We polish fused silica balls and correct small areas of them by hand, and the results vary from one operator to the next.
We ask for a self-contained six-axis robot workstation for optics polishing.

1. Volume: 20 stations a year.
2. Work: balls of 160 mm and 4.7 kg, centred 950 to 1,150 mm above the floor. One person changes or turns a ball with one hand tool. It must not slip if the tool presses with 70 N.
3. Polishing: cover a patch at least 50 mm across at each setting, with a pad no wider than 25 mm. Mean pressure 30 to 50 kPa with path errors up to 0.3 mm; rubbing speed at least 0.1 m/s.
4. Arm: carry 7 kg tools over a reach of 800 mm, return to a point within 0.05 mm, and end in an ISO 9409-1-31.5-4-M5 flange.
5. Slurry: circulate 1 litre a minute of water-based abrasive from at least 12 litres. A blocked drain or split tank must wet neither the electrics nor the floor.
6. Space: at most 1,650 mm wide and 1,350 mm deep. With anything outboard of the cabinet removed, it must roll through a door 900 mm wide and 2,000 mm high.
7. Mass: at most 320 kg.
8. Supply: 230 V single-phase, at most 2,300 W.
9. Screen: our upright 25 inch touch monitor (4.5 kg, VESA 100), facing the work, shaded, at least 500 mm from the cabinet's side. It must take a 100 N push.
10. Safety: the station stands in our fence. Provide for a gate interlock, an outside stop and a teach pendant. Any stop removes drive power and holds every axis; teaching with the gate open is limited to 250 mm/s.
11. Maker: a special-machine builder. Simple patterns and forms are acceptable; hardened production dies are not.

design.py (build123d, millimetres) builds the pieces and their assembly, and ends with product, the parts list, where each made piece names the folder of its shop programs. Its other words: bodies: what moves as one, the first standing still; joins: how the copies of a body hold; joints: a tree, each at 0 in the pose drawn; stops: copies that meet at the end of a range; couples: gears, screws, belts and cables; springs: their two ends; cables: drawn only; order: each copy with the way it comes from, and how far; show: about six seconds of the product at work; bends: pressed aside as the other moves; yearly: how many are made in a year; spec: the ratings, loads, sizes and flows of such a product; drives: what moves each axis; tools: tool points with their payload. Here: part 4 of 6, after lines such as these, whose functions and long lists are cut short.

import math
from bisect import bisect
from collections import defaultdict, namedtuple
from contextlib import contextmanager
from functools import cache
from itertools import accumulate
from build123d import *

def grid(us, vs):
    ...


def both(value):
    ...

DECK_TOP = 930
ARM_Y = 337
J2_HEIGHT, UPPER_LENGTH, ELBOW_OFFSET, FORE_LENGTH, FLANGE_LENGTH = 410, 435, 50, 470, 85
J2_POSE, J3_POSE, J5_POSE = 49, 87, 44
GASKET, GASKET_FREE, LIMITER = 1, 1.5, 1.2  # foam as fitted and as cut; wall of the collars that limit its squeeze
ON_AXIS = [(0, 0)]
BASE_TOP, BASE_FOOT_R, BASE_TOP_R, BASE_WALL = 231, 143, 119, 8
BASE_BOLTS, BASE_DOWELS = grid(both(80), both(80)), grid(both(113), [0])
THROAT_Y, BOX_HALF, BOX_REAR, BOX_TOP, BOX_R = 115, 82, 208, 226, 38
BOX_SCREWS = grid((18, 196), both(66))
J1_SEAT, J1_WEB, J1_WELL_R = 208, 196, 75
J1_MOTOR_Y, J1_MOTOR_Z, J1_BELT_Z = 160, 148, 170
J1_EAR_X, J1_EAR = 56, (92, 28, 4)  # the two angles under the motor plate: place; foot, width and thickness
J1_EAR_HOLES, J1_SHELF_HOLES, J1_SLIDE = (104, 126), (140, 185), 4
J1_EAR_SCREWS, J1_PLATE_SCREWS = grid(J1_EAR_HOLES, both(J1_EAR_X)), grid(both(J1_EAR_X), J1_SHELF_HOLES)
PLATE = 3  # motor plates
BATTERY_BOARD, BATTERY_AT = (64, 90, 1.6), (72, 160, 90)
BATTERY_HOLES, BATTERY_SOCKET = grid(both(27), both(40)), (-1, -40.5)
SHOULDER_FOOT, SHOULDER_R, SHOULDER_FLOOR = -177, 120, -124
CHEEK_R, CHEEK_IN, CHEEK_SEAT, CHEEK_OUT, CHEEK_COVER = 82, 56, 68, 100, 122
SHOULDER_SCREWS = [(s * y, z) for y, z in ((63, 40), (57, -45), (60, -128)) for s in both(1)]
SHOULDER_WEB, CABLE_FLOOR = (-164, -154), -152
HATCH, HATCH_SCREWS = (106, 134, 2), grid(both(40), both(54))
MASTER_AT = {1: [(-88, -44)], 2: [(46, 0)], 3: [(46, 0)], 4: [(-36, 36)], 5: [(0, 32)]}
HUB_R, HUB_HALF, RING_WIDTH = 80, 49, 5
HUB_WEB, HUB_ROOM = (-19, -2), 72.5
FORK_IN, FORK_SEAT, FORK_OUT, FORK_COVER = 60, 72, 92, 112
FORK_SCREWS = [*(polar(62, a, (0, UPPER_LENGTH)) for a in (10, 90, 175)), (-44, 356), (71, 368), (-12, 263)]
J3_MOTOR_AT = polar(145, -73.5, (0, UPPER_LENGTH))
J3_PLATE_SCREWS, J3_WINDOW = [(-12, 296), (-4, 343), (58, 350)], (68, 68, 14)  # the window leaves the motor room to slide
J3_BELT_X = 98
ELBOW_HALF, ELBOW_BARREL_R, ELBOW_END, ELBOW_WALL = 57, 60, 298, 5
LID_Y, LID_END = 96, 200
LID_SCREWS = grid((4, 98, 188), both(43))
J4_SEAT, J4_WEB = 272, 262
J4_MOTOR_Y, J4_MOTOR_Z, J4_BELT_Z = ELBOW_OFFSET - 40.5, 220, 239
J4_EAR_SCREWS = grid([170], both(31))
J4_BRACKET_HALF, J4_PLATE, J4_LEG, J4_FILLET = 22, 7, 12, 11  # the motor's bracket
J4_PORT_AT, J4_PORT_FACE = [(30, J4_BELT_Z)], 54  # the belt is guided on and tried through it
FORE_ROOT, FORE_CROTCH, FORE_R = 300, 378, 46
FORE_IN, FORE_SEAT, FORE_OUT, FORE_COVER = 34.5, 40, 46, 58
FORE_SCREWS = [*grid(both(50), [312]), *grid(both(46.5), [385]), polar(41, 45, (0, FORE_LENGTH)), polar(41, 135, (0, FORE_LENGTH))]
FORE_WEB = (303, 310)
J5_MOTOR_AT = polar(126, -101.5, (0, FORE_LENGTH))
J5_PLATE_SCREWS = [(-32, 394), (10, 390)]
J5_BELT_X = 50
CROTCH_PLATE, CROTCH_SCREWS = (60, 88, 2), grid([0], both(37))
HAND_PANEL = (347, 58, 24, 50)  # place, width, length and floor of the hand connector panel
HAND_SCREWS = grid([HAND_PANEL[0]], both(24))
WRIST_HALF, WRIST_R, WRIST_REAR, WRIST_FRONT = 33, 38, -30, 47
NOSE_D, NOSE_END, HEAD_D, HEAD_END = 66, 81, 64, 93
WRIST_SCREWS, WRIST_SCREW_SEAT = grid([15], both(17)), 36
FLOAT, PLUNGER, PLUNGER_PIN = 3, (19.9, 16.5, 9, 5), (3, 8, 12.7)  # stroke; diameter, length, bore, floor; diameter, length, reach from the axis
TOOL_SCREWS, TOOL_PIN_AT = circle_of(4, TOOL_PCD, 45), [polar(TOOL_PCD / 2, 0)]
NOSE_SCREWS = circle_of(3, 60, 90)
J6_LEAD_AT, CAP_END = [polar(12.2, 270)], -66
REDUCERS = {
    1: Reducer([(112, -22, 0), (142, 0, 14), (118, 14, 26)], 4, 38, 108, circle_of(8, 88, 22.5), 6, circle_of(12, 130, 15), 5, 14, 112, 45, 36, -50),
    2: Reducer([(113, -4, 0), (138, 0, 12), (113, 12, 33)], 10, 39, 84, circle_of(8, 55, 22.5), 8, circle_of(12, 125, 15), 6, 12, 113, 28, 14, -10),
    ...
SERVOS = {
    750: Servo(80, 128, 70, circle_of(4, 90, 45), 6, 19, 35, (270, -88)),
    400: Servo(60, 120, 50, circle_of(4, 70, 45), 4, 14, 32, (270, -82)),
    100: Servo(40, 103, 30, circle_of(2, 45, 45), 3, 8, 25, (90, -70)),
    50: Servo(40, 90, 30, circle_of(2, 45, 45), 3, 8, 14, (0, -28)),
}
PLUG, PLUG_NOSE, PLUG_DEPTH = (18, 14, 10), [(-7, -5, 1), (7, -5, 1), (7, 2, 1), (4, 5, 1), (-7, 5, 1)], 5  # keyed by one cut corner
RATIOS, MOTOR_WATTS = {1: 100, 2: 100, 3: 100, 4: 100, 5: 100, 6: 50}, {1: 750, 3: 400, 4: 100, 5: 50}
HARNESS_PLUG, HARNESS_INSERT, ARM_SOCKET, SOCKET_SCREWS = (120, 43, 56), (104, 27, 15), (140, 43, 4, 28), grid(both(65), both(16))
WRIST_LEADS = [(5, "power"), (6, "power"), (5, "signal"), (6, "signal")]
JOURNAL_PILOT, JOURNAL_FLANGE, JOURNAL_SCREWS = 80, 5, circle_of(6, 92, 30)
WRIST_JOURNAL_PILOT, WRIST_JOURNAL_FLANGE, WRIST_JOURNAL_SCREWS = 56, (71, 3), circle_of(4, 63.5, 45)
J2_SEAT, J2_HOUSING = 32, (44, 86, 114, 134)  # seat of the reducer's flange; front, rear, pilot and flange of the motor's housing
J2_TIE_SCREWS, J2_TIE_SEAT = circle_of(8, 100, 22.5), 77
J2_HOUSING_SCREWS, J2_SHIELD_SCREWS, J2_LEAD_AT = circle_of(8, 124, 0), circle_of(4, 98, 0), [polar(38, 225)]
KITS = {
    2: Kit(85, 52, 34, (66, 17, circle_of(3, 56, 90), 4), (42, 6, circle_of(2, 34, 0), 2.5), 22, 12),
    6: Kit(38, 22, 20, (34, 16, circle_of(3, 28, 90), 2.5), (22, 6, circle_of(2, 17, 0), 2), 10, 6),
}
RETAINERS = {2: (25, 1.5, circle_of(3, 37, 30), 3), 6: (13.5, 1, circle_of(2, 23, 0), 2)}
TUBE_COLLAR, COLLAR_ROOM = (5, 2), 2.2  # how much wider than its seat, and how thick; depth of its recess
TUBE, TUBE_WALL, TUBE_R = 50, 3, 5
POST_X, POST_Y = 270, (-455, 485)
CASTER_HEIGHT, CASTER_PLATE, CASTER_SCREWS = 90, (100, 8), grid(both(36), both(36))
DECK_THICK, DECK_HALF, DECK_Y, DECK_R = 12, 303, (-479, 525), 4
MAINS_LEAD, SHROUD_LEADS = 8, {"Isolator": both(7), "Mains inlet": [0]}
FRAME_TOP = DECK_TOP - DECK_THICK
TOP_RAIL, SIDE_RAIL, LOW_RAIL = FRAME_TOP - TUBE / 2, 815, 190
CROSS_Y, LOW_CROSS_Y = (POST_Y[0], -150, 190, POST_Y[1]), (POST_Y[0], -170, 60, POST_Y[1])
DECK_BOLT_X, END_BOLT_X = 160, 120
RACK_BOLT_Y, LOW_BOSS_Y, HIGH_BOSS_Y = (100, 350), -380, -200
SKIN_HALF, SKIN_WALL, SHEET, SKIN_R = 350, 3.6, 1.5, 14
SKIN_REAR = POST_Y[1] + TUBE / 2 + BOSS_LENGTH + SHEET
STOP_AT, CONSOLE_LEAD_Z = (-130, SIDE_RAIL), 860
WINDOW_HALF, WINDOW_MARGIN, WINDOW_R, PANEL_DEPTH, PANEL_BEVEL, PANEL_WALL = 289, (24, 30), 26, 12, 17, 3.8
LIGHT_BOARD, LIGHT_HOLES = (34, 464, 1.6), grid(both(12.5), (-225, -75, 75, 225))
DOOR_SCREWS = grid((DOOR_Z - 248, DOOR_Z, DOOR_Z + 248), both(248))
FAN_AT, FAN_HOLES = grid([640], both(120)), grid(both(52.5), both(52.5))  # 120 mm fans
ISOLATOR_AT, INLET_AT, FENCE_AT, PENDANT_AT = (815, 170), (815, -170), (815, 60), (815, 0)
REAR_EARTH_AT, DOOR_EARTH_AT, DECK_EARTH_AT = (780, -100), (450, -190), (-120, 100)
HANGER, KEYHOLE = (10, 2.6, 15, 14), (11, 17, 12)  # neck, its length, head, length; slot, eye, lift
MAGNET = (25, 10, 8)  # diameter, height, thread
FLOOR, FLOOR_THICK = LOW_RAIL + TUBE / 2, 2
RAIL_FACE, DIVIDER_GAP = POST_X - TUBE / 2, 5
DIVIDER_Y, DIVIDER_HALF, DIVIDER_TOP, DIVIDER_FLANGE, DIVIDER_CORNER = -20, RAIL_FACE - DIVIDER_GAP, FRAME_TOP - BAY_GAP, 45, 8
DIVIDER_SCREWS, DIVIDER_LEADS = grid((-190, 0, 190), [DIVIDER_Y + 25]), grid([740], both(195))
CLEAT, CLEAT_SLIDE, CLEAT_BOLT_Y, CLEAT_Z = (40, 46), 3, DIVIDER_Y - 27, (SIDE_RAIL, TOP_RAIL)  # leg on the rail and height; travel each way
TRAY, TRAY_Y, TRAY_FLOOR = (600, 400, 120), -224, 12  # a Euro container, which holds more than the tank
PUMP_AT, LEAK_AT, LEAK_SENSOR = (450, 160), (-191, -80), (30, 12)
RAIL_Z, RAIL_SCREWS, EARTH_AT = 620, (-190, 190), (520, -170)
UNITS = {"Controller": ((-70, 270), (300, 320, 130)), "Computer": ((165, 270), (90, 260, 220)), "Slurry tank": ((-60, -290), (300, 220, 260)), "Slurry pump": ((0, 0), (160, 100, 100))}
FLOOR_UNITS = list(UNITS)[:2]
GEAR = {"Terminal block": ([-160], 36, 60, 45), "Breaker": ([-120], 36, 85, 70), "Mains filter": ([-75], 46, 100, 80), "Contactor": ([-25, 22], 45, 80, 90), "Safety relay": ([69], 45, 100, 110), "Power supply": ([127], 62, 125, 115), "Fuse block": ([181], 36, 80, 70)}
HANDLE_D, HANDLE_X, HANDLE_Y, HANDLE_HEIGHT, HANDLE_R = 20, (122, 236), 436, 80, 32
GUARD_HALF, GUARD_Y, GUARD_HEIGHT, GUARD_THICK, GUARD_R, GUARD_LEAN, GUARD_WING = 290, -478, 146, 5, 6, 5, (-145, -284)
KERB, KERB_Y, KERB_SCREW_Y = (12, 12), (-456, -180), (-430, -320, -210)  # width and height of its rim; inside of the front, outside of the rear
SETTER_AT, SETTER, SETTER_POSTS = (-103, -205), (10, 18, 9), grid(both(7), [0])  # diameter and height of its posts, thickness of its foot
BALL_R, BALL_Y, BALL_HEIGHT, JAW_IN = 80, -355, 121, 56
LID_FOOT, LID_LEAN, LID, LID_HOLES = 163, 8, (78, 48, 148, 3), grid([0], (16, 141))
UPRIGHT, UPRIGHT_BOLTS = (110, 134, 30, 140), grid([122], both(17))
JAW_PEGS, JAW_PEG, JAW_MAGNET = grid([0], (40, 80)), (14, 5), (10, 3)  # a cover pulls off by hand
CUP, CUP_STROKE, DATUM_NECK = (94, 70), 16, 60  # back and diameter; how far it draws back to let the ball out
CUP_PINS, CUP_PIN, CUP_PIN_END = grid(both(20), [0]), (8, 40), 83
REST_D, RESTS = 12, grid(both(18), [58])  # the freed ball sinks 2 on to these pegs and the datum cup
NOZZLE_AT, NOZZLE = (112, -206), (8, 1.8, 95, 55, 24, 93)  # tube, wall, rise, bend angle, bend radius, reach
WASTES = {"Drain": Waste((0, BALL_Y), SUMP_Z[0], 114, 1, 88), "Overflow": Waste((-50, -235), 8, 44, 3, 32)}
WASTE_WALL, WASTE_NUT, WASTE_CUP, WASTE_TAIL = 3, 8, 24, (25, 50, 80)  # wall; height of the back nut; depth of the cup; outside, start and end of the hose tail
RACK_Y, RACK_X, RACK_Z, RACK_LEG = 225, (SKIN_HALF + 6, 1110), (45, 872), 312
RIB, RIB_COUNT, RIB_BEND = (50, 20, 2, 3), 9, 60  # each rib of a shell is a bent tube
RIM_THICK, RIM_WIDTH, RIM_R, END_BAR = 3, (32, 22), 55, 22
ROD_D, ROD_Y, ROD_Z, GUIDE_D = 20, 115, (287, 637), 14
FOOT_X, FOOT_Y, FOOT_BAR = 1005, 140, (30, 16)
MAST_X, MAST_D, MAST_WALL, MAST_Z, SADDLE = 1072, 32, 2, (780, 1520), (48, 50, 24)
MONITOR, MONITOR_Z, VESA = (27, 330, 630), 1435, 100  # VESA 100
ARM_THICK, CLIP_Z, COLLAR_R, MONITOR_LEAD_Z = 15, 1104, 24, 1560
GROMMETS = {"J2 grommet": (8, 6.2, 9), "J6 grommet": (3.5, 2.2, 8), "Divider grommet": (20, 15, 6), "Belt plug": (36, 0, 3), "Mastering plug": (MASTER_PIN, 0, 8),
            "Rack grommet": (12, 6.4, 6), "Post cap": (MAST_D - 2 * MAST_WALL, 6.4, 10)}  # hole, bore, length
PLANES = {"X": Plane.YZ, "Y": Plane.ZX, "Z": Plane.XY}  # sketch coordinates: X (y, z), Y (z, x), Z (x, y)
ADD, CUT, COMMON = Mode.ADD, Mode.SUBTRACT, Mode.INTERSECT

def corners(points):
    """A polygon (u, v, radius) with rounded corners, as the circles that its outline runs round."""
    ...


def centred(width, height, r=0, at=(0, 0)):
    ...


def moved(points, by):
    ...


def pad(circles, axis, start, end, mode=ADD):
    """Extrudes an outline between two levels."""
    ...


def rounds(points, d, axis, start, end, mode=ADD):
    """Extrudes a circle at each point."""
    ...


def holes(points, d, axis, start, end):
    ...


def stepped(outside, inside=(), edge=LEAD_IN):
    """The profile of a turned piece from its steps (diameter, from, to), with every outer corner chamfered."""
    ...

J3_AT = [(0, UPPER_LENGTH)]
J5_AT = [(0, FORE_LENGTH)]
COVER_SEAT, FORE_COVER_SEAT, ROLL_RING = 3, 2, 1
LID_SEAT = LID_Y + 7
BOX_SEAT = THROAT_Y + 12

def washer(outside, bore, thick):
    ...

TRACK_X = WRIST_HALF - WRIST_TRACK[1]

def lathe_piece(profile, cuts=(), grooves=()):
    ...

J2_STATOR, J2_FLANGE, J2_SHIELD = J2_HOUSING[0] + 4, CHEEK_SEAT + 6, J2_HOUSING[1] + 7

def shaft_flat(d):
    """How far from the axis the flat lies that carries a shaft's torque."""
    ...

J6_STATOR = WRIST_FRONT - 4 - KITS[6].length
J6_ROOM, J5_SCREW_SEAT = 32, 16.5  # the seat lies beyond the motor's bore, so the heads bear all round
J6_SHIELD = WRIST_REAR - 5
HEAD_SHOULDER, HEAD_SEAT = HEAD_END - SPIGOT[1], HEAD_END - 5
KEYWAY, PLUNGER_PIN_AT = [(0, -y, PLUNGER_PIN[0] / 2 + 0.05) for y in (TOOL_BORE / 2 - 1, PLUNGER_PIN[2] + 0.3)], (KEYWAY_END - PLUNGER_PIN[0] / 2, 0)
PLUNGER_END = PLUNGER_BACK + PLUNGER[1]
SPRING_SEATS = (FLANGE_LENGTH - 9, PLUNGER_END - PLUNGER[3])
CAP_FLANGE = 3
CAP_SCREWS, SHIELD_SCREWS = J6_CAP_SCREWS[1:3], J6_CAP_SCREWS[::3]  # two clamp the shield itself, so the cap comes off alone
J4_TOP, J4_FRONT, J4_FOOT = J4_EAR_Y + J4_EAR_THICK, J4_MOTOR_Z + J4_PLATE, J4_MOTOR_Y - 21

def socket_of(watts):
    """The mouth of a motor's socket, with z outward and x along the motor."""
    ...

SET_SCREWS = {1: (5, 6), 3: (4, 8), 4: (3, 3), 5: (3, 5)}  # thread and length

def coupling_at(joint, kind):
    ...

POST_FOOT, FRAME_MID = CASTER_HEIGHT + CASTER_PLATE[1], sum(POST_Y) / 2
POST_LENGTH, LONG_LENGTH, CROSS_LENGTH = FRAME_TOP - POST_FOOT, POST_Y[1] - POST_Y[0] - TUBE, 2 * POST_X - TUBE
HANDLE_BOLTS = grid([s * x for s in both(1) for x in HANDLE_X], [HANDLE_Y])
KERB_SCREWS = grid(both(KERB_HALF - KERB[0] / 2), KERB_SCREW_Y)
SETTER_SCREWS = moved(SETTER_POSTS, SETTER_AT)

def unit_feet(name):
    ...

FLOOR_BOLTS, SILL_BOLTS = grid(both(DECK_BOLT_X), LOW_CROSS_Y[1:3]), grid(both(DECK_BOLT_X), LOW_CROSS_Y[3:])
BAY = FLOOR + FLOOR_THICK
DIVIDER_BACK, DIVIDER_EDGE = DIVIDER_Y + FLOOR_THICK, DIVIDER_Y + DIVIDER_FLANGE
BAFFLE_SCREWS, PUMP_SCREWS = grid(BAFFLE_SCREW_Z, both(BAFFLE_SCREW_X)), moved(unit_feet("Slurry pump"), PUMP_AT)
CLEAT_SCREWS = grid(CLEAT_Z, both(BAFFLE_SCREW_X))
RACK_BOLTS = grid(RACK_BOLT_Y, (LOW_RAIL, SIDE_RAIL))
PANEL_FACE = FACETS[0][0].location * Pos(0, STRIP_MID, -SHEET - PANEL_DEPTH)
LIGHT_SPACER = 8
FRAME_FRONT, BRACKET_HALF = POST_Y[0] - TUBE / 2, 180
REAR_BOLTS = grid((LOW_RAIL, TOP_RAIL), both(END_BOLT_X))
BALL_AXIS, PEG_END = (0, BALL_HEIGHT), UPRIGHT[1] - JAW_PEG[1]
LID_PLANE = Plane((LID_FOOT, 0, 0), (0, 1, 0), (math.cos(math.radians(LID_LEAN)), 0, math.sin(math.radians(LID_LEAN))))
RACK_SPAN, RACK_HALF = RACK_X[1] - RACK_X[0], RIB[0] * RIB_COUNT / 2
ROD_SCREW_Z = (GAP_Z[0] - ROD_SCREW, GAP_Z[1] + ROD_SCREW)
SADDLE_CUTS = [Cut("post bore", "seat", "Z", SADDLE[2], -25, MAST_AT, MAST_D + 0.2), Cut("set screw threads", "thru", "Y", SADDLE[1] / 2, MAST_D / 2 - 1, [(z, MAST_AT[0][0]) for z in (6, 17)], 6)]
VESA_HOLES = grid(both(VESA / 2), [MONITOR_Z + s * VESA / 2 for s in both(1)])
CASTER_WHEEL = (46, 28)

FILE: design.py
@cache
def make_grommet(name):
    """It is pushed into its hole from the side of its flange. One that takes plugged leads is slit"""
    hole, bore, length = GROMMETS[name]
    return lathe_piece(stepped([(hole + 0.3, -length, 0), (hole + (4 if hole > 8 else 1.6), 0, 2)], [(bore, -length, 2)], 0.2))


EARTH_LUG = (12, 0.8, 22)


@cache
def make_earth_lug():
    d, thick, reach = EARTH_LUG
    with BuildPart() as lug:
        pad([(0, 0, d / 2), (reach - 9, 0, 2.5)], "Z", 0, thick)
        rounds([(0, 3)], 6, "X", reach - 10, reach)
        holes(ON_AXIS, 6.4, "Z", 0, thick)
    return lug.part


@cache
def make_earth_stud():
    """A self-clinching stud; its ribbed head, which is pressed flush into the sheet, is left out"""
    return lathe_piece([(0, 0), (3, 0), (3, 15.4), (2.4, 16), (0, 16)])


@cache
def make_insert():
    return lathe_piece([(1.5, -4), (2, -4), (2, 0), (1.5, 0)])


@cache
def make_magnet():
    d, height, thread = MAGNET
    return lathe_piece(stepped([(d, 0, height)], [(6, 0, thread), (0, thread, height)]))


@cache
def make_cover_magnet():
    d, height = JAW_MAGNET
    return lathe_piece(stepped([(d, 0, height)], edge=0.2))


@cache
def make_lock_washer():
    return washer(11, 6.4, 1)


MONITOR_THREAD, SCREEN = 10, (311, 553)


@cache
def make_monitor():
    thick, width, height = MONITOR
    with BuildPart() as monitor:
        pad(centred(width, height, 3, (0, MONITOR_Z)), "X", -thick, 0)
        pad(centred(*SCREEN, 1, (0, MONITOR_Z + (height - SCREEN[1]) / 2 - 12)), "X", -thick, 1.5 - thick, CUT)
        holes(VESA_HOLES, 4, "X", -MONITOR_THREAD, 0)
        pad(moved(corners(PLUG_NOSE), (0, MONITOR_LEAD_Z)), "X", -PLUG_DEPTH, 0, CUT)
    return monitor.part


# ================================================================ where each copy goes, and in which order
PIECES, PLACES, BODIES, JOINS, STEPS = {}, defaultdict(list), defaultdict(list), [], [[]]
PLUGS = {}
WAYS = {"+X": (1, 0, 0), "-X": (-1, 0, 0), "+Y": (0, 1, 0), "-Y": (0, -1, 0), "+Z": (0, 0, 1), "-Z": (0, 0, -1)}

FLOOR_AT = Location()
BASE_AT = Pos(0, ARM_Y, DECK_TOP)
SHOULDER_AT = BASE_AT * Pos(0, 0, J2_HEIGHT)
UPPER_AT = SHOULDER_AT * Rot(J2_POSE, 0, 0)
ELBOW_AT = UPPER_AT * Pos(0, 0, UPPER_LENGTH) * Rot(J3_POSE, 0, 0)
FORE_AT = ELBOW_AT * Pos(0, ELBOW_OFFSET, 0)
WRIST_AT = FORE_AT * Pos(0, 0, FORE_LENGTH) * Rot(J5_POSE, 0, 0)


def on(frame, way, level, point=(0, 0)):
    """The place at a sketch point and level of a frame, with its z along the way."""
    return frame * PLANES[way[1]].location * Pos(*point, level) * Rot(0, 180 * (way[0] == "-"), 0)


def spot(frame, *point):
    return [round(v, 3) for v in (frame * Pos(*point)).position]


def toward(frame, way, length=1):
    return [round(v * length, 5) for v in (frame * Pos(*WAYS.get(way, way))).position - frame.position]


def copy(piece, body, place):
    PLACES[piece].append(place)
    BODIES[body].append(name := f"{piece}-{len(PLACES[piece])}")
    return name


def step(names, frame=FLOOR_AT, way="+Z", travel=300, **more):
    STEPS[-1].append({"put": names, **(more or {"from": toward(frame, way), "travel": travel})})
    return names


def put(piece, body, place, way="+Z", travel=300, **joins):
    """One copy, which comes from a way of its own frame; joins names what it is pressed, glued or welded to."""
    name = step([copy(piece, body, place)], place, way, travel)[0]
    JOINS.extend([name, other, how] for how, others in joins.items() for other in ([others] if isinstance(others, str) else others))
    return name


@contextmanager
def group(name, frame=FLOOR_AT, way="+Z", travel=300, **more):
    STEPS.append([])
    yield
    steps = STEPS.pop()
    STEPS[-1].append({"group": name, "steps": steps})
    step([f"@{name}"], frame, way, travel, **more)


# Every screw of the arm is set in threadlocker; those of the reducers are of grade 12.9, but stainless where they end in the wet gap of J5. The base, elbow lid,
# base cover, hatch, crotch plate, hand panel, wrist cap and both flanges of J5 are bedded in liquid gasket. None of these is drawn
STANDARDS = {"Screw": "ISO4762 M", "Button screw": "ISO7380 M", "Set screw": "ISO4026 M", "Tapping screw": "TAPPING "}


def screws(m, length, body, frame, way, level, points, kind="Screw", travel=300, then=()):
    """A row of screws; then: the moves that lead on out of the cabinet."""
    piece = f"{kind} {'M' * (kind != 'Tapping screw')}{m}x{length}"
    PIECES[piece] = {"bought": f"{STANDARDS[kind]}{m}x{length}"}
    return step([copy(piece, body, on(frame, way, level, p)) for p in points], frame, way, travel, **({"path": [toward(frame, way, travel), *then]} if then else {}))


def fasteners(piece, frame, way, level, points, press=None):
    names = step([copy(piece, "frame", on(frame, way, level, p)) for p in points], frame, way, 30)
    JOINS.extend([name, press, "press"] for name in names if press)
    return names


def reducer(joint, place, case, output, rotor, way="+Z"):
    return step([copy(f"J{joint} reducer {part}", body, place) for part, body in (("case", case), ("output", output), ("input", rotor))], place, way)


def bearing(number, place, outer, inner, seat):
    names = step([copy(f"Bearing {number} {ring} ring", body, place) for ring, body in (("outer", outer), ("inner", inner))], place, "-Z")
    JOINS.append([names[0], seat, "press"])
    return names[1]


def pulley(joint, which, body, place, bore, way="+Z"):
    m, length = SET_SCREWS[joint]
    put(f"J{joint} {which} pulley", body, place, way, 80)
    screws(m, length, body, place, "+X", shaft_flat(bore) + length, ON_AXIS, "Set screw", 60)


def servo(joint, link, place, belt_level, kind="Screw", plate=PLATE):
    """A motor goes under its plate, which is there already, and takes its pulley."""
    size = SERVOS[MOTOR_WATTS[joint]]
    step([copy(f"J{joint} motor case", link, place), copy(f"J{joint} motor shaft", f"J{joint} motor", place)], place, "-Z")
    screws(size.m, 2 * size.m + 2 * (size.m < 6) + plate - PLATE, link, place, "+Z", plate, size.screws, kind)
    pulley(joint, "motor", f"J{joint} motor", place * Pos(0, 0, belt_level), size.shaft)


def plug(joint, *path):
    """A motor's plug; the path leads on from where it has left its socket."""
    place = PLACES[f"J{joint} motor case"][0] * socket_of(MOTOR_WATTS[joint])
    name, = step([copy("Motor plug", next(body for body in BODIES if f"J{joint} motor case-1" in BODIES[body]), place)], path=[toward(place, "+Z", PLUG_DEPTH + 1), *path])
    JOINS.append([name, f"J{joint} motor case-1", "press"])  # like every plug here, it is held by its own latch
    PLUGS[joint] = place


def belt(joint, link, place, angle):
    step([copy(f"J{joint} belt", link, place * Rot(0, 0, angle))], in_place="wound")  # an endless belt, hung on the reducer's pulley and slid on to the motor's while that is loose


def support(piece, number, link, moving, seat, frame, face, point, neck, points, m, length, flange):
    """The bearing and hollow journal on the left of a forked joint."""
    inner = bearing(number, on(frame, "+X", face + neck, point), moving, link, seat)
    put(piece, link, on(frame, "+X", face, point), "-Z", glue=inner)  # a retaining compound that can be drawn apart
    screws(m, length, link, frame, "-X", face - flange, moved(points, point))


def brake_and_encoder(joint, link, place, shaft, brake_screw):
    kit = KITS[joint]
    for name, at, (_, length, points, m), screw in (("brake", place, kit.brake, brake_screw), ("encoder", place * Pos(0, 0, kit.brake[1]), kit.encoder, 10)):
        _, disc = step([copy(f"J{joint} {name}", link, at), copy(f"J{joint} {name} disc", f"J{joint} motor", at)], at, "+Z", 100)
        JOINS.append([disc, shaft, "glue"])  # retaining compound
        screws(m, screw, link, at, "+Z", length, points, travel=100)


def panel_unit(name, place):
    put(name, "frame", place, travel=50)
    block = put(f"{name} nut", "frame", place, "-Z", 50)
    if name in SHROUD_LEADS:
        put(f"{name} shroud", "frame", place, "-Z", 50, press=block)


def earth(place, panel, thick):
    """A stud clinched in a panel, which is masked round it, so that the lug lies on bare metal under lock washer and nut."""
    put("Earth stud", "frame", place, "-Z", 30, press=panel)
    for piece, level in (("Earth lug", thick), ("Earth lock washer", thick + EARTH_LUG[1]), ("Nut M6", thick + EARTH_LUG[1] + 1)):
        put(piece, "frame", place * Pos(0, 0, level), travel=30)


def covers(pieces, seal, link, frame, face, points, m, length, seat, turn):
    for side, piece in zip((1, -1), pieces):
        way = "+X" if side > 0 else "-X"
        step([copy(seal, link, on(frame, "+X", face if side > 0 else -face - GASKET_FREE))], frame, way)
        step([copy(piece, link, frame * Rot(0, 0, turn * (side < 0)))], frame, way)
        screws(m, length, link, frame, way, side * (face + GASKET + seat), points)


# Frame: MIG-welded in a jig
LEVEL_X, LEVEL_Y = Rot(0, 90, 0), Rot(90, 0, 0)
posts, rails = {}, {}
for x in both(POST_X):
    for y in POST_Y:
        posts[x, y] = put("Post", "frame", Pos(x, y, POST_FOOT + POST_LENGTH / 2), travel=900)
        put("Caster plate", "frame", Pos(x, y, CASTER_HEIGHT), "-Z", 50, weld=posts[x, y])
    for z in (LOW_RAIL, SIDE_RAIL, TOP_RAIL):
        rails[x, z] = put("Long rail", "frame", Pos(x, FRAME_MID, z) * LEVEL_Y * Rot(0, 0, 180 * (x < 0)), "+X", 100, weld=[posts[x, y] for y in POST_Y])
for z, places in ((LOW_RAIL, LOW_CROSS_Y), (TOP_RAIL, CROSS_Y)):
    for y in places:
        put("Cross rail", "frame", Pos(0, y, z) * Rot(0, 0, 180 * (y > 0)) * LEVEL_X, "-X", 800, weld=[posts.get((x, y), rails[x, z]) for x in both(POST_X)])
for x, y in posts:  # the casters roll only with their pads drawn up, and are listed as they stand, let down
    place = Pos(x, y, 0) * Rot(0, 0, 180 * (y > 0))
    step([copy("Caster", "frame", place), copy("Caster pad", "frame", place), copy("Caster wheel", "frame", place * Pos(0, *CASTER_WHEEL))], way="-Z", travel=50)
    screws(6, 12, "frame", place, "-Z", CASTER_HEIGHT - 5, CASTER_SCREWS, travel=100)

# The floor is built on the bench and slid in from the side; the divider, with switchgear and pump, is let down from above
CONTROL_TOP = BAY + UNITS["Controller"][1][2]
SOCKET_AT = Pos(0, ARM_Y, CONTROL_TOP)
with group("bay", path=[[0, 0, 8], [700, 0, 0]]):
    fasteners("Clinch nut M6", FLOOR_AT, "+Z", BAY, FLOOR_BOLTS, floor := put("Floor pan", "frame", Pos(0, 0, FLOOR)))
    for name in FLOOR_UNITS:
        put(name, "frame", Pos(0, 0, BAY), travel=600)
        screws(6, 12, "frame", FLOOR_AT, "-Z", FLOOR, unit_feet(name), travel=50)
    socket = put("Arm socket", "frame", SOCKET_AT, travel=50)
    screws(4, 12, "frame", SOCKET_AT, "+Z", ARM_SOCKET[2], SOCKET_SCREWS, travel=100)
screws(6, 12, "frame", FLOOR_AT, "-Z", FLOOR - TUBE_WALL, FLOOR_BOLTS, travel=100)
with group("sill", way="+Y", travel=150):
    fasteners("Clinch nut M6", FLOOR_AT, "+Z", BAY, SILL_BOLTS, put("Rear sill", "frame", Pos(0, 0, FLOOR)))
screws(6, 12, "frame", FLOOR_AT, "-Z", FLOOR - TUBE_WALL, SILL_BOLTS, travel=100)
with group("switchgear", travel=750):
    divider = put("Divider", "frame", FLOOR_AT)
    fasteners("Clinch nut M6", FLOOR_AT, "+Z", BAY + FLOOR_THICK, DIVIDER_SCREWS, divider)
    fasteners("Clinch nut M4", FLOOR_AT, "-Y", DIVIDER_Y, grid([RAIL_Z], RAIL_SCREWS), divider)
    fasteners("Clinch nut M4", FLOOR_AT, "+Y", DIVIDER_BACK, BAFFLE_SCREWS + CLEAT_SCREWS, divider)
    earth(on(FLOOR_AT, "+Y", DIVIDER_Y, EARTH_AT), divider, FLOOR_THICK)
    for point in DIVIDER_LEADS:
        put("Divider grommet", "frame", on(FLOOR_AT, "+Y", DIVIDER_BACK, point), travel=30, press=divider)
    put("Slurry pump", "frame", on(FLOOR_AT, "-Y", DIVIDER_Y, PUMP_AT), travel=50)
    screws(6, 12, "frame", FLOOR_AT, "+Y", DIVIDER_BACK, PUMP_SCREWS, travel=50)
    RAIL_AT = Pos(0, DIVIDER_BACK, RAIL_Z)
    din_rail = put("Mounting rail", "frame", RAIL_AT, "+Y", 50)
    screws(4, 8, "frame", RAIL_AT, "+Y", 1, grid([0], RAIL_SCREWS), "Button screw", 50)
    for name, (places, *_) in GEAR.items():
        for x in places:
            put(name, "frame", RAIL_AT * Pos(x, 0, 0), "+Y", 50, snap=din_rail)
screws(6, 12, "frame", FLOOR_AT, "-Z", FLOOR, DIVIDER_SCREWS, travel=50)
for way, side in (("+X", 1), ("-X", -1)):
    for z in CLEAT_Z:
        place = Pos(0, 0, z) * Rot(0, 180 * (side < 0), 0)
        with group(f"cleat {len(PLACES['Cleat']) + 1}", path=[[0, -50, 0], [-side * 100, 0, 0], [0, 0, 200]]):
            fasteners("Clinch nut M6", place, "-X", RAIL_FACE - FLOOR_THICK, [(CLEAT_BOLT_Y, 0)], put("Cleat", "frame", place))
    screws(6, 12, "frame", FLOOR_AT, way, side * (RAIL_FACE + TUBE_WALL), grid([CLEAT_BOLT_Y], CLEAT_Z), travel=80)
    put("Baffle", "frame", Rot(0, 0, 180 * (side < 0)) * on(FLOOR_AT, "+Y", DIVIDER_Y - FLOOR_THICK if side > 0 else -DIVIDER_Y), "+Y", 150)
screws(4, 8, "frame", FLOOR_AT, "-Y", DIVIDER_Y - FLOOR_THICK, BAFFLE_SCREWS, "Button screw", 100)
screws(4, 8, "frame", FLOOR_AT, "-Y", DIVIDER_Y - FLOOR_THICK, CLEAT_SCREWS, "Button screw", 60, then=[[0, 0, 200]])

# Wet bay: the tank stands loose in the tray between its screens. To be cleaned it is lifted out at the front, after the front screen
SCREEN_AT = Pos(*UNITS["Slurry tank"][0], 0)
step([tray := copy("Tray", "frame", Pos(0, TRAY_Y, BAY))], path=[[0, 0, 10], [700, 0, 0]])
for name, at in (("Leak sensor", Pos(*LEAK_AT, 0)), ("Tank screen", SCREEN_AT * Rot(0, 0, 180)), ("Slurry tank", FLOOR_AT), ("Tank screen", SCREEN_AT)):
    JOINS.append([step([copy(name, "frame", Pos(0, 0, BAY + TRAY_FLOOR) * at)], path=[[0, 0, TRAY[2]], [0, -500, 0]])[0], tray, "rests"])
JOINS.append([tray, floor, "rests"])

# Deck with holder, handles and fittings
HOLDER_AT = Pos(0, BALL_Y, DECK_TOP)
JAWS = [HOLDER_AT * Rot(0, 0, turn) for turn in (0, 180)]

with group("deck"):
    deck = put("Deck", "frame", Pos(0, 0, FRAME_TOP))
    DECK_EARTH = on(FLOOR_AT, "-Z", FRAME_TOP, DECK_EARTH_AT)
    put("Earth lug", "frame", DECK_EARTH, travel=30)
    put("Earth lock washer", "frame", DECK_EARTH * Pos(0, 0, EARTH_LUG[1]), travel=30)
    screws(6, 12, "frame", DECK_EARTH, "+Z", EARTH_LUG[1] + 1, ON_AXIS, travel=50)
    put("Deck seal", "frame", Pos(0, 0, FRAME_TOP), travel=30, glue=deck)
    kerb = put("Kerb", "frame", Pos(0, 0, DECK_TOP), travel=50, glue=deck)  # bedded in silicone, which also fills the gap round all that passes through it
    screws(4, 20, "frame", FLOOR_AT, "+Z", DECK_TOP + KERB[1], KERB_SCREWS, "Button screw", 50)
    for name, waste in WASTES.items():
        put(f"{name} fitting", "frame", Pos(*waste.at, DECK_TOP), travel=120)
        put(f"{name} nut", "frame", Pos(*waste.at, FRAME_TOP - WASTE_NUT), "-Z", 100)
    put("Drain basket", "frame", Pos(*WASTES["Drain"].at, DECK_TOP), travel=50, rests="Drain fitting-1")
    gland = put("Nozzle fitting", "frame", Pos(*NOZZLE_AT, FRAME_TOP), "-Z", 50)
    NOZZLE_PLACE = Pos(*NOZZLE_AT, DECK_TOP) * Rot(0, 0, math.degrees(math.atan2(BALL_Y - NOZZLE_AT[1], -NOZZLE_AT[0])))
    put("Nozzle", "frame", NOZZLE_PLACE, crimp=gland)  # the fitting's nut draws a ferrule on to the tube
    for x in (-HANDLE_X[1], HANDLE_X[0]):
        put("Handle", "frame", Pos(x, HANDLE_Y, DECK_TOP), travel=50)
    screws(8, 25, "frame", FLOOR_AT, "-Z", FRAME_TOP, HANDLE_BOLTS, travel=100)
    for jaw in JAWS:
        with group(f"upright {len(PLACES['Upright']) + 1}", travel=50):
            upright = put("Upright", "frame", jaw, glue=deck)  # bedded in silicone
            for point in JAW_PEGS:
                put("Cover magnet", "frame", on(jaw, "+X", PEG_END - JAW_MAGNET[1], point), travel=30, glue=upright)
        screws(8, 25, "frame", jaw, "-Z", -DECK_THICK, UPRIGHT_BOLTS, travel=100)
    for jaw, piece, body in zip(JAWS, ("Cup", "Datum cup"), ("cup", "frame")):
        with group(piece.lower(), jaw, "-X", 40):
            cup = put(piece, body, on(jaw, "+X", 0, BALL_AXIS))
            for point in moved(CUP_PINS, BALL_AXIS):
                put("Dowel 8x40", body, on(jaw, "+X", CUP_PIN_END, point), travel=40, press=cup)
    for point in RESTS:
        put("Ball rest", "frame", on(JAWS[0], "+X", 0, point), "-Z", 40)
    screws(5, 35, "frame", JAWS[0], "+X", UPRIGHT[1], RESTS, travel=100)
    # To change or turn the work, the covers are pulled off and the one pressure screw is backed out
    step([copy("Ball", "frame", HOLDER_AT * Pos(0, 0, BALL_HEIGHT))], path=[[CUP_STROKE / 2, 0, 10], [0, 0, 250]], aside={name: [CUP_STROKE, 0, 0] for name in BODIES["cup"]})
    screws(12, 30, "pressure screw", JAWS[0], "+X", CUP[0] + 30, [BALL_AXIS], "Set screw", 50)  # 1.2 N m gives 500 N
    for k, jaw in enumerate(JAWS):
        with group(f"jaw cover {k + 1}", path=[toward(jaw, "+X", 40), [0, 0, 250]]):
            cover = put("Jaw cover", "frame", jaw)
            for n, point in enumerate(JAW_PEGS, 1):
                put("Cover magnet", "frame", on(jaw, "+X", PEG_END, point), "-Z", 30, glue=cover, magnet=f"Cover magnet-{2 * k + n}")
            fasteners("Insert M3x4", jaw * LID_PLANE.location, "+Z", 0, LID_HOLES, cover)  # set with heat
            put("Jaw lid", "frame", jaw * LID_PLANE.location, travel=150)
            screws(3, 6, "frame", jaw * LID_PLANE.location, "+Z", LID[3], LID_HOLES, "Button screw", 150)
    put("Tool setter", "frame", Pos(*SETTER_AT, DECK_TOP), travel=50, glue=deck)
    screws(3, 20, "frame", FLOOR_AT, "+Z", DECK_TOP + 10, SETTER_SCREWS, "Button screw", 50)
for y in CROSS_Y:
    screws(6, 12, "frame", FLOOR_AT, "-Z", FRAME_TOP - TUBE_WALL, grid(both(DECK_BOLT_X), [y]), travel=200, then=[[0, y / 2, 0] if y in POST_Y else [700, 0, 0]])

# Base and J1
put("Harness plug", "frame", SOCKET_AT * Pos(0, 0, ARM_SOCKET[3]), travel=50, press=socket)
for point in BASE_DOWELS:
    put("Dowel 8x20", "frame", on(BASE_AT, "+Z", -10, point), travel=50, press=deck)
base = put("Base", "frame", BASE_AT, travel=100)
screws(10, 30, "frame", BASE_AT, "-Z", -DECK_THICK, BASE_BOLTS, travel=100)
with group("J1 reducer"):
    reducer(1, on(BASE_AT, "+Z", J1_SEAT), "frame", "shoulder", "J1 input")
    pulley(1, "reducer", "J1 input", on(BASE_AT, "+Z", J1_BELT_Z), REDUCERS[1].shaft, "-Z")
screws(5, 25, "frame", BASE_AT, "+Z", J1_SEAT + REDUCERS[1].grip, REDUCERS[1].screws)
for x in both(J1_EAR_X):
    with group(f"J1 bracket {len(PLACES['Waist bracket']) + 1}", way="+Y", travel=100):
        bracket = put("Waist bracket", "frame", BASE_AT * Pos(x, 0, 0))
        fasteners("Clinch nut M6", BASE_AT, "-Z", J1_MOTOR_Z - J1_EAR[2], grid([x], J1_SHELF_HOLES), bracket)
screws(6, 12, "frame", BASE_AT, "+Y", THROAT_Y + J1_EAR[2], J1_EAR_SCREWS)
with group("J1 motor", way="+Y"):
    put("Waist motor plate", "frame", on(BASE_AT, "+Z", J1_MOTOR_Z))
    servo(1, "frame", on(BASE_AT, "+Z", J1_MOTOR_Z, (0, J1_MOTOR_Y)), J1_BELT_Z - J1_MOTOR_Z)
    plug(1, [0, -30, 0])
belt(1, "frame", on(BASE_AT, "+Z", J1_BELT_Z), 90)
screws(6, 12, "frame", BASE_AT, "+Z", J1_MOTOR_Z + PLATE, J1_PLATE_SCREWS, travel=100)
BATTERY_PLACE = on(BASE_AT, "-X", BATTERY_AT[0], BATTERY_AT[1:])
with group("base cover", way="+Y"):
    put("Base cover", "frame", BASE_AT)
    step([copy("Battery board", "frame", BATTERY_PLACE)], path=[[-25, 0, 0], [0, -150, 0]])
    screws(2.9, 9.5, "frame", BATTERY_PLACE, "+Z", BATTERY_BOARD[2], BATTERY_HOLES, "Tapping screw", 30)
screws(4, 20, "frame", BASE_AT, "+Y", BOX_SEAT, BOX_SCREWS)
put("Waist seal", "frame", on(BASE_AT, "+Z", BASE_TOP), glue=base)
put("Waist tube", "shoulder", on(SHOULDER_AT, "+Z", SHOULDER_WEB[0]), travel=120)
with group("shoulder"):
    shoulder = put("Shoulder", "shoulder", SHOULDER_AT)
    for way, point in (("+X", (80, -2)), ("-X", (-80, 0))):
        put("Cable tie", "shoulder", on(SHOULDER_AT, "+Z", CABLE_FLOOR, point), way, 80, glue=shoulder)
screws(6, 20, "shoulder", SHOULDER_AT, "+Z", SHOULDER_WEB[1], REDUCERS[1].out_screws)
put("Hatch", "shoulder", on(SHOULDER_AT, "+Z", SHOULDER_FLOOR))
screws(4, 8, "shoulder", SHOULDER_AT, "+Z", SHOULDER_FLOOR + HATCH[2], HATCH_SCREWS, "Button screw")

# Upper arm and J2
J2_AT = on(SHOULDER_AT, "+X", 0)
with group("upper arm"):
    upper_arm = put("Upper arm", "upper arm", UPPER_AT)
    step([tie := copy("Cable tie", "upper arm", UPPER_AT * Pos(HUB_WEB[0], 0, 46) * Rot(0, -90, 0))], path=[toward(UPPER_AT, "-Z", 46), toward(UPPER_AT, "-X", 80)])
    JOINS.append([tie, upper_arm, "glue"])
    for way, side in (("+X", 1), ("-X", -1)):
        put("Shoulder ring", "upper arm", on(UPPER_AT, way, side * HUB_HALF), travel=100, glue=upper_arm)
    with group("J2 reducer", way="+X", travel=100):
        put("Motor adapter", "shoulder", J2_AT)
        *_, wave = reducer(2, on(SHOULDER_AT, "-X", J2_SEAT), "shoulder", "upper arm", "J2 motor")
        screws(6, 20, "shoulder", SHOULDER_AT, "-X", J2_SEAT - REDUCERS[2].grip, REDUCERS[2].screws, travel=100)
    screws(8, 20, "upper arm", UPPER_AT, "-X", HUB_WEB[0] + 4, REDUCERS[2].out_screws)
with group("J2 stator", way="+X"):
    housing = put("Motor housing", "shoulder", J2_AT)
    put("J2 stator", "shoulder", J2_AT * Pos(0, 0, J2_STATOR), travel=100, glue=housing)
screws(5, 40, "shoulder", J2_AT, "+Z", J2_TIE_SEAT, J2_TIE_SCREWS, travel=100)
screws(5, 16, "shoulder", SHOULDER_AT, "+X", J2_FLANGE, J2_HOUSING_SCREWS)
with group("J2 rotor", J2_AT, travel=100):
    shaft = put("Shoulder shaft", "J2 motor", J2_AT, glue=wave)
    put("J2 rotor", "J2 motor", J2_AT * Pos(0, 0, J2_STATOR), "-Z", 100, glue=shaft)
with group("J2 end shield", J2_AT, travel=100):
    shield = put("End shield", "shoulder", J2_AT)
    JOINS.append([bearing(6902, J2_AT * Pos(0, 0, J2_HOUSING[1] - 2), "shoulder", "J2 motor", shield), shaft, "press"])
    put("Shoulder retainer", "shoulder", J2_AT * Pos(0, 0, J2_HOUSING[1] - 2 - RETAINERS[2][1]), "-Z", 30)
    screws(3, 8, "shoulder", J2_AT, "-Z", J2_HOUSING[1] - 2 - RETAINERS[2][1], RETAINERS[2][2], "Button screw", 30)
    put("J2 grommet", "shoulder", J2_AT * Pos(*J2_LEAD_AT[0], J2_SHIELD), travel=30, press=shield)
screws(4, 14, "shoulder", J2_AT, "+Z", J2_SHIELD, J2_SHIELD_SCREWS, travel=100)
brake_and_encoder(2, "shoulder", J2_AT * Pos(0, 0, J2_SHIELD), shaft, 25)
support("Journal", 6812, "shoulder", "upper arm", upper_arm, SHOULDER_AT, -CHEEK_SEAT, (0, 0), CHEEK_SEAT - HUB_HALF, JOURNAL_SCREWS, 5, 16, JOURNAL_FLANGE)
PLACES["J2 reducer output"][0] = on(UPPER_AT, "-X", J2_SEAT)

# Elbow and J3
with group("elbow"):
    elbow = put("Elbow", "elbow", ELBOW_AT)
    for way, side in (("+X", 1), ("-X", -1)):
        put("Elbow ring", "elbow", on(ELBOW_AT, way, side * ELBOW_HALF), travel=100, glue=elbow)
with group("J3 reducer", way="+X"):
    reducer(3, on(UPPER_AT, "-X", FORK_SEAT, J3_AT[0]), "upper arm", "elbow", "J3 input")
    pulley(3, "reducer", "J3 input", on(UPPER_AT, "-X", J3_BELT_X, J3_AT[0]), REDUCERS[3].shaft, "-Z")
PLACES["J3 reducer output"][0] = on(ELBOW_AT, "-X", FORK_SEAT)
screws(5, 20, "upper arm", UPPER_AT, "+X", FORK_SEAT - REDUCERS[3].grip, moved(REDUCERS[3].screws, J3_AT[0]))
screws(6, 20, "elbow", ELBOW_AT, "-X", 33, REDUCERS[3].out_screws)
support("Journal", 6812, "upper arm", "elbow", elbow, UPPER_AT, -FORK_SEAT, J3_AT[0], CHEEK_SEAT - HUB_HALF, JOURNAL_SCREWS, 5, 16, JOURNAL_FLANGE)
with group("J3 motor", way="+X"):
    put("Elbow motor plate", "upper arm", on(UPPER_AT, "+X", FORK_SEAT))
    servo(3, "upper arm", on(UPPER_AT, "+X", FORK_SEAT, J3_MOTOR_AT), J3_BELT_X - FORK_SEAT)
plug(3, toward(UPPER_AT, "-X", 48), toward(UPPER_AT, "+Z", 12), toward(UPPER_AT, "-X", 100))
belt(3, "upper arm", on(UPPER_AT, "+X", J3_BELT_X, J3_AT[0]), -73.5)
screws(5, 12, "upper arm", UPPER_AT, "+X", FORK_SEAT + PLATE, J3_PLATE_SCREWS)

# Forearm and J4
with group("J4 reducer", FORE_AT, travel=200):
    reducer(4, on(FORE_AT, "+Z", J4_SEAT), "elbow", "forearm", "J4 input")
    pulley(4, "reducer", "J4 input", on(FORE_AT, "+Z", J4_BELT_Z), REDUCERS[4].shaft, "-Z")
screws(3, 20, "elbow", FORE_AT, "+Z", J4_SEAT + REDUCERS[4].grip, REDUCERS[4].screws, travel=150)
for _, x in J4_EAR_SCREWS:
    put("Roll shim", "elbow", on(ELBOW_AT, "+Y", LID_Y, (0, x)), travel=50)
with group("J4 motor", path=[toward(ELBOW_AT, "-Z", 62), toward(ELBOW_AT, "+Y", 200)]):
    put("Roll bracket", "elbow", ELBOW_AT)
    servo(4, "elbow", on(ELBOW_AT, "+Z", J4_MOTOR_Z, (0, J4_MOTOR_Y)), J4_BELT_Z - J4_MOTOR_Z, plate=J4_PLATE)
belt(4, "elbow", on(FORE_AT, "+Z", J4_BELT_Z), -90)
screws(4, 12, "elbow", ELBOW_AT, "+Y", J4_TOP, J4_EAR_SCREWS)
put("Belt plug", "elbow", on(ELBOW_AT, "+X", J4_PORT_FACE, J4_PORT_AT[0]), travel=30, press=elbow)
plug(4, toward(ELBOW_AT, "+Y", 120))
for joint, kind in WRIST_LEADS:
    put("Forearm plug" if kind == "power" else "Forearm signal plug", "elbow", FORE_AT * Pos(*coupling_at(joint, kind), 0), "+Y", 120)
put("Roll ring", "elbow", on(FORE_AT, "+Z", ELBOW_END), travel=100, glue=elbow)
with group("forearm", FORE_AT, travel=100):
    forearm = put("Forearm", "forearm", FORE_AT)
    put("Roll tube", "forearm", on(FORE_AT, "+Z", FORE_WEB[0] + COLLAR_ROOM - TUBE_COLLAR[1]), "-Z", 30, glue=forearm)  # retaining compound
    put("Cable tie", "forearm", FORE_AT * Pos(-FORE_IN - 5, 5, 415) * Rot(0, -90, 0), travel=50, glue=forearm)
screws(4, 16, "forearm", FORE_AT, "+Z", FORE_WEB[1], REDUCERS[4].out_screws, travel=250)
put("Crotch plate", "forearm", on(FORE_AT, "+Z", FORE_CROTCH), travel=160)
screws(3, 8, "forearm", FORE_AT, "+Z", FORE_CROTCH + CROTCH_PLATE[2], CROTCH_SCREWS, "Button screw", 160)
put("Hand panel", "forearm", on(FORE_AT, "+Y", HAND_PANEL[3], (HAND_PANEL[0], 0)), travel=100)
screws(3, 8, "forearm", FORE_AT, "+Y", HAND_PANEL[3] + 2, HAND_SCREWS, "Button screw", 100)

# Wrist and J5
step([wrist := copy("Wrist housing", "wrist", WRIST_AT)], FORE_AT, travel=150)
with group("J5 reducer", way="+X"):
    case, *_ = reducer(5, on(FORE_AT, "-X", FORE_SEAT, J5_AT[0]), "forearm", "wrist", "J5 input")
    put("Wrist seal", "forearm", on(FORE_AT, "-X", FORE_IN, J5_AT[0]), travel=30, glue=case)
    pulley(5, "reducer", "J5 input", on(FORE_AT, "-X", J5_BELT_X, J5_AT[0]), REDUCERS[5].shaft, "-Z")
PLACES["J5 reducer output"][0] = on(WRIST_AT, "-X", FORE_SEAT)
screws(3, 10, "forearm", FORE_AT, "+X", FORE_SEAT - REDUCERS[5].grip, moved(REDUCERS[5].screws, J5_AT[0]), "Button screw")
screws(4, 16, "wrist", WRIST_AT, "-X", J5_SCREW_SEAT, REDUCERS[5].out_screws)
inner_ring = bearing(6806, on(FORE_AT, "+X", -TRACK_X, J5_AT[0]), "wrist", "forearm", wrist)
with group("J5 journal", way="-X"):
    journal = put("Wrist journal", "forearm", on(FORE_AT, "+X", -FORE_SEAT, J5_AT[0]), glue=inner_ring)  # a retaining compound that can be drawn apart
    put("Wrist seal", "forearm", on(FORE_AT, "+X", -FORE_IN, J5_AT[0]), travel=30, glue=journal)
screws(3, 8, "forearm", FORE_AT, "-X", -FORE_SEAT - WRIST_JOURNAL_FLANGE[1], moved(WRIST_JOURNAL_SCREWS, J5_AT[0]))
put("Mastering plug", "forearm", on(FORE_AT, "-X", -FORE_SEAT - WRIST_JOURNAL_FLANGE[1], *moved(MASTER_AT[5], J5_AT[0])), travel=30, press=forearm)
with group("J5 motor", way="+X"):
    put("Wrist motor plate", "forearm", on(FORE_AT, "+X", FORE_SEAT))
    servo(5, "forearm", on(FORE_AT, "+X", FORE_SEAT, J5_MOTOR_AT), J5_BELT_X - FORE_SEAT, "Button screw")
plug(5, toward(FORE_AT, "-X", 100))
belt(5, "forearm", on(FORE_AT, "+X", J5_BELT_X, J5_AT[0]), -101.5)
screws(4, 8, "forearm", FORE_AT, "+X", FORE_SEAT + PLATE, J5_PLATE_SCREWS, "Button screw")

# J6 and head
put("J6 stator", "wrist", on(WRIST_AT, "+Z", J6_STATOR), travel=60, glue=wrist)
*_, wave = reducer(6, on(WRIST_AT, "+Z", WRIST_FRONT), "wrist", "flange", "J6 motor")
STEPS[-1][-1]["travel"] = 60
screws(3, 25, "wrist", WRIST_AT, "+Z", WRIST_FRONT + REDUCERS[6].grip, REDUCERS[6].screws, travel=60)
with group("J6 rotor", WRIST_AT, "-Z", 130):
    shaft = put("Wrist shaft", "J6 motor", WRIST_AT, glue=wave)
    put("J6 rotor", "J6 motor", on(WRIST_AT, "+Z", J6_STATOR), travel=60, glue=shaft)
OUT_OF_FORK = [toward(WRIST_AT, "-Z", 30), toward(FORE_AT, "+Y", 100)]
with group("J6 end shield", path=OUT_OF_FORK):
    shield = put("Wrist shield", "wrist", WRIST_AT)
    JOINS.append([bearing(688, on(WRIST_AT, "-Z", WRIST_REAR + 3), "wrist", "J6 motor", shield), shaft, "press"])
    put("Wrist retainer", "wrist", on(WRIST_AT, "+Z", WRIST_REAR + 3), travel=30)
    screws(2, 6, "wrist", WRIST_AT, "+Z", WRIST_REAR + 3 + RETAINERS[6][1], RETAINERS[6][2], travel=30)
    put("J6 grommet", "wrist", on(WRIST_AT, "+Z", WRIST_REAR + 3, J6_LEAD_AT[0]), travel=30, press=shield)
screws(3, 10, "wrist", WRIST_AT, "-Z", J6_SHIELD, SHIELD_SCREWS, travel=100)
brake_and_encoder(6, "wrist", on(WRIST_AT, "-Z", J6_SHIELD), shaft, 22)
step([copy("Wrist cap", "wrist", WRIST_AT)], path=OUT_OF_FORK)
screws(3, 14, "wrist", WRIST_AT, "-Z", J6_SHIELD - CAP_FLANGE, CAP_SCREWS, travel=100)
with group("tool flange", WRIST_AT, travel=50):  # its pin is pressed in on the bench, so that J6 takes none of the force
    flange = put("Tool flange", "flange", WRIST_AT)
    put("Dowel 5x10", "flange", on(WRIST_AT, "+Z", FLANGE_LENGTH - 6, TOOL_PIN_AT[0]), travel=50, press=flange)
screws(3, 12, "flange", WRIST_AT, "+Z", FLANGE_LENGTH - 9, REDUCERS[6].out_screws, travel=50)
nose = put("Nose ring", "wrist", WRIST_AT, travel=50)
screws(2.5, 35, "wrist", WRIST_AT, "+Z", NOSE_END - 3, NOSE_SCREWS, travel=50)
put("Lip seal", "wrist", on(WRIST_AT, "-Z", NOSE_END), "-Z", 50, press=nose)
SPRING_AT = on(WRIST_AT, "+Z", SPRING_SEATS[0])
put("Lap spring", "flange", SPRING_AT, travel=50)
with group("head", WRIST_AT, travel=50):
    head = put("Head", "flange", WRIST_AT)
    with group("plunger", WRIST_AT, "-Z", 30):
        plunger = put("Plunger", "plunger", WRIST_AT)
        put("Dowel 3x8", "plunger", on(WRIST_AT, "+Y", -PLUNGER_PIN[2], PLUNGER_PIN_AT), "-Z", 20, press=plunger)
screws(5, 10, "flange", WRIST_AT, "+Z", HEAD_SEAT, TOOL_SCREWS, travel=50)
put("Boot", "flange", WRIST_AT, travel=30, snap=head)
put("Lap", "plunger", on(WRIST_AT, "+Z", PLUNGER_END), travel=50, glue=plunger)
screws(4, 6, "wrist", WRIST_AT, "+Y", WRIST_SCREW_SEAT, WRIST_SCREWS, "Button screw", 50)  # they close the threads for a hose clip

# Mastering plugs and covers of the arm
for joint, link, casting, frame, floor in ((1, "shoulder", shoulder, SHOULDER_AT, CABLE_FLOOR), (4, "forearm", forearm, FORE_AT, FORE_WEB[1] + 2)):
    step([bung := copy("Mastering plug", link, on(frame, "+Z", floor, *MASTER_AT[joint]))], path=[toward(frame, "+Z", 10), toward(frame, "-X", 80)])
    JOINS.append([bung, casting, "press"])
put("Mastering plug", "shoulder", on(SHOULDER_AT, "-X", -CHEEK_SEAT - JOURNAL_FLANGE, *MASTER_AT[2]), travel=50, press=shoulder)
put("Mastering plug", "upper arm", on(UPPER_AT, "-X", -FORK_SEAT - JOURNAL_FLANGE, *moved(MASTER_AT[3], J3_AT[0])), travel=50, press=upper_arm)
covers(["Shoulder cover"] * 2, "Shoulder gasket", "shoulder", SHOULDER_AT, CHEEK_OUT, SHOULDER_SCREWS, 4, 12, COVER_SEAT, 180)
covers(["Fork cover right", "Fork cover left"], "Fork gasket", "upper arm", UPPER_AT, FORK_OUT, FORK_SCREWS, 4, 12, COVER_SEAT, 0)
covers(["Forearm cover"] * 2, "Forearm gasket", "forearm", FORE_AT, FORE_OUT, FORE_SCREWS, 3, 8, FORE_COVER_SEAT, 180)
put("Elbow lid", "elbow", ELBOW_AT, "+Y", 100)
screws(4, 14, "elbow", ELBOW_AT, "+Y", LID_SEAT, LID_SCREWS, travel=100)

# Guard
step([guard := copy("Guard", "frame", Pos(0, GUARD_Y, DECK_TOP) * Rot(-GUARD_LEAN, 0, 0))], way="-Y", travel=400)
JOINS.append([guard, kerb, "glue"])  # gap-filling acrylic cement

# Skins
PANEL_AT = PANEL_FACE * Pos(0, 0, -PANEL_WALL)
LIGHT_AT = on(PANEL_AT, "-Z", -LIGHT_SPACER)
for rail, piece, then in ((LOW_RAIL, "Magnet", ()), (TOP_RAIL, "Hanger", ([0, 0, -200], [0, -300, 0]))):
    fasteners(piece, FLOOR_AT, "-Y", FRAME_FRONT, grid([rail], both(END_BOLT_X)))
    screws(6, 10, "frame", FLOOR_AT, "+Y", FRAME_FRONT + TUBE_WALL, grid([rail], both(END_BOLT_X)), travel=80, then=then)
SIDE_BOSSES = [*RACK_BOLTS, (LOW_BOSS_Y, LOW_RAIL), (HIGH_BOSS_Y, SIDE_RAIL)]
for piece, side, out, back in (("Left side", -1, "-X", "+X"), ("Right side", 1, "+X", "-X")):
    with group(piece.lower(), way=out):
        panel = put(piece, "frame", FLOOR_AT)
        for point in SIDE_BOSSES:
            put("Rack boss" if side > 0 and point in RACK_BOLTS else "Skin boss", "frame", on(FLOOR_AT, out, side * (POST_X + TUBE / 2), point), "-Z", 50, glue=panel)
        put("Vent filter", "frame", on(FLOOR_AT, "+X", side * (SKIN_HALF - SKIN_WALL - 2.5) - 2.5), "-Z" if side > 0 else "+Z", 50, glue=panel)
        if side > 0:
            panel_unit("Stop button", on(FLOOR_AT, "+X", SKIN_HALF, STOP_AT))
    for y, z in SIDE_BOSSES:
        screws(6, 16, "frame", FLOOR_AT, back, side * (POST_X + TUBE / 2 - TUBE_WALL), [(y, z)], travel=80, then=[[0, math.copysign(600, y), 0]] * (z == SIDE_RAIL))
for point in REAR_BOLTS:
    put("Skin boss", "frame", on(FLOOR_AT, "+Y", POST_Y[1] + TUBE / 2, point), travel=100)
for rail, then in ((LOW_RAIL, ()), (TOP_RAIL, ([0, 0, -200], [0, 300, 0]))):
    screws(6, 16, "frame", FLOOR_AT, "-Y", POST_Y[1] + TUBE / 2 - TUBE_WALL, grid([rail], both(END_BOLT_X)), travel=80, then=then)

with group("rear", way="+Y"):
    panel = put("Rear panel", "frame", FLOOR_AT)
    fasteners("Clinch nut M4", FLOOR_AT, "-Y", SKIN_REAR - SHEET, DOOR_SCREWS, panel)
    earth(on(FLOOR_AT, "-Y", SKIN_REAR, REAR_EARTH_AT) * Rot(0, 0, 180), panel, SHEET)
    panel_unit("Isolator", on(FLOOR_AT, "+Y", SKIN_REAR, ISOLATOR_AT))
    panel_unit("Mains inlet", on(FLOOR_AT, "+Y", SKIN_REAR, INLET_AT))
    panel_unit("Fence socket", on(FLOOR_AT, "+Y", SKIN_REAR, FENCE_AT))
    panel_unit("Pendant socket", on(FLOOR_AT, "+Y", SKIN_REAR, PENDANT_AT))
screws(8, 16, "frame", FLOOR_AT, "+Y", SKIN_REAR, REAR_BOLTS, "Button screw", 100)
with group("door", way="+Y"):
    earth(on(FLOOR_AT, "-Y", SKIN_REAR + SHEET, DOOR_EARTH_AT) * Rot(0, 0, 180), put("Rear door", "frame", on(FLOOR_AT, "+Y", SKIN_REAR)), SHEET)
    for point in FAN_AT:
        put("Fan", "frame", on(FLOOR_AT, "-Y", SKIN_REAR, point), travel=50)
        screws(4, 10, "frame", FLOOR_AT, "+Y", SKIN_REAR + SHEET, moved(FAN_HOLES, point), "Button screw", 50)
screws(4, 10, "frame", FLOOR_AT, "+Y", SKIN_REAR + SHEET, DOOR_SCREWS, "Button screw", 50)

# The front hangs on its keyholes, two magnets hold its chin in, and it is lifted off for the tank and the pump
with group("front", path=[[0, 0, KEYHOLE[2]], [0, -300, 0]]):
    bezel = put("Bezel", "frame", FLOOR_AT)
    _, chin = (put(piece, "frame", FLOOR_AT, "+Y", 100, weld=bezel) for piece in ("Brow bracket", "Chin bracket"))  # spot welds
    with group("front panel", path=[[0, 22, 0], [700, 0, 0]]):
        panel = put("Front panel", "frame", FLOOR_AT, glue=bezel)  # an elastic adhesive, which lets the acrylic grow
        put("Light strip", "frame", FLOOR_AT, "-Y", 50, glue=panel)
        put("Light spacer", "frame", on(PANEL_AT, "-Z", 0), travel=50, glue=panel)
        put("Light board", "frame", on(PANEL_AT, "+Z", -LIGHT_SPACER - LIGHT_BOARD[2]), "-Z", 50)
        screws(3, 8, "frame", LIGHT_AT, "+Z", LIGHT_BOARD[2], LIGHT_HOLES, "Tapping screw", 50)
JOINS += [[chin, f"Magnet-{k}", "magnet"] for k in (1, 2)]

# Rack: two TIG-welded shells, rods between them, and the console on its post
SHELLS = {"lower": Pos(RACK_X[1], RACK_Y, RACK_Z[0]) * Rot(180, 0, 0), "upper": Pos(RACK_X[1], RACK_Y, RACK_Z[1])}
with group("rack", way="+X"):
    for which, shell in SHELLS.items():
        with group(f"{which} shell", travel=100):
            plate = put(f"{which.title()} end plate", "frame", on(FLOOR_AT, "+X", SKIN_HALF))
            ribs = []
            for k in range(RIB_COUNT):
                piece = "Mast rib" if which == "upper" and k == RIB_COUNT // 2 else "Rib"
                ribs.append(put(piece, "frame", shell * Pos(0, (k + 0.5) * RIB[0] - RACK_HALF, 0), "+Y", 500, weld=[plate, *ribs[-1:]]))
            bar = put("End bar", "frame", on(shell, "+X", -RIB[1], (0, -RACK_LEG)), "-Y", 50, weld=ribs)
            put("Rack rim", "frame", shell * Pos(0, -RACK_HALF, 0) * LEVEL_Y, travel=50, weld=ribs[0])
            put("Rack rim", "frame", shell * Pos(0, RACK_HALF + RIM_THICK, 0) * LEVEL_Y, "-Z", 50, weld=ribs[-1])
            if which == "upper":
                put("Saddle", "frame", shell, travel=50, weld=ribs[RIB_COUNT // 2])
            else:
                put("Foot bar", "frame", Pos(FOOT_X, RACK_Y, RACK_Z[0] - FOOT_BAR[1] / 2) * LEVEL_Y, "-Y", 50, weld=[ribs[1], ribs[-2]])
        if which == "upper":
            put("Rack grommet", "frame", on(FLOOR_AT, "-X", SKIN_HALF, (RACK_Y, CONSOLE_LEAD_Z)), travel=30, press=plate)
        else:
            for y in both(ROD_Y):
                put("Guide rod", "frame", Pos(RACK_X[1] - RIB[1] / 2, RACK_Y + y, 0), travel=50, glue=bar)
            for y in both(FOOT_Y):
                with group(f"foot {len(PLACES['Rack foot']) + 1}", way="-Z", travel=50):
                    put("Rack foot", "frame", Pos(FOOT_X, RACK_Y + y, 0), "-Z", 50)
                    fasteners("Thin nut M10", FLOOR_AT, "+Z", RACK_Z[0] - FOOT_BAR[1] - 5, [(FOOT_X, RACK_Y + y)])
    for y in both(ROD_Y):
        ROD_AT = Pos(RACK_X[1] - RIB[1] - ROD_D / 2, RACK_Y + y, 0)
        put("Rack rod", "frame", ROD_AT, "-X", 100)
        screws(6, 30, "frame", ROD_AT, "-X", -ROD_D / 2 + 6, grid([0], ROD_SCREW_Z), travel=100)
screws(8, 20, "frame", FLOOR_AT, "+X", RACK_X[0], RACK_BOLTS, travel=100)
POST_AT, CONSOLE_AT = Pos(MAST_X, RACK_Y, 0), Pos(0, RACK_Y, 0)
mast = put("Mast", "frame", POST_AT, travel=150)
screws(6, 10, "frame", SHELLS["upper"], "+Y", MAST_D / 2 + 10, SADDLE_CUTS[1].at, "Set screw", 250)
put("Stop collar", "frame", POST_AT * Pos(0, 0, CLIP_Z), travel=450)
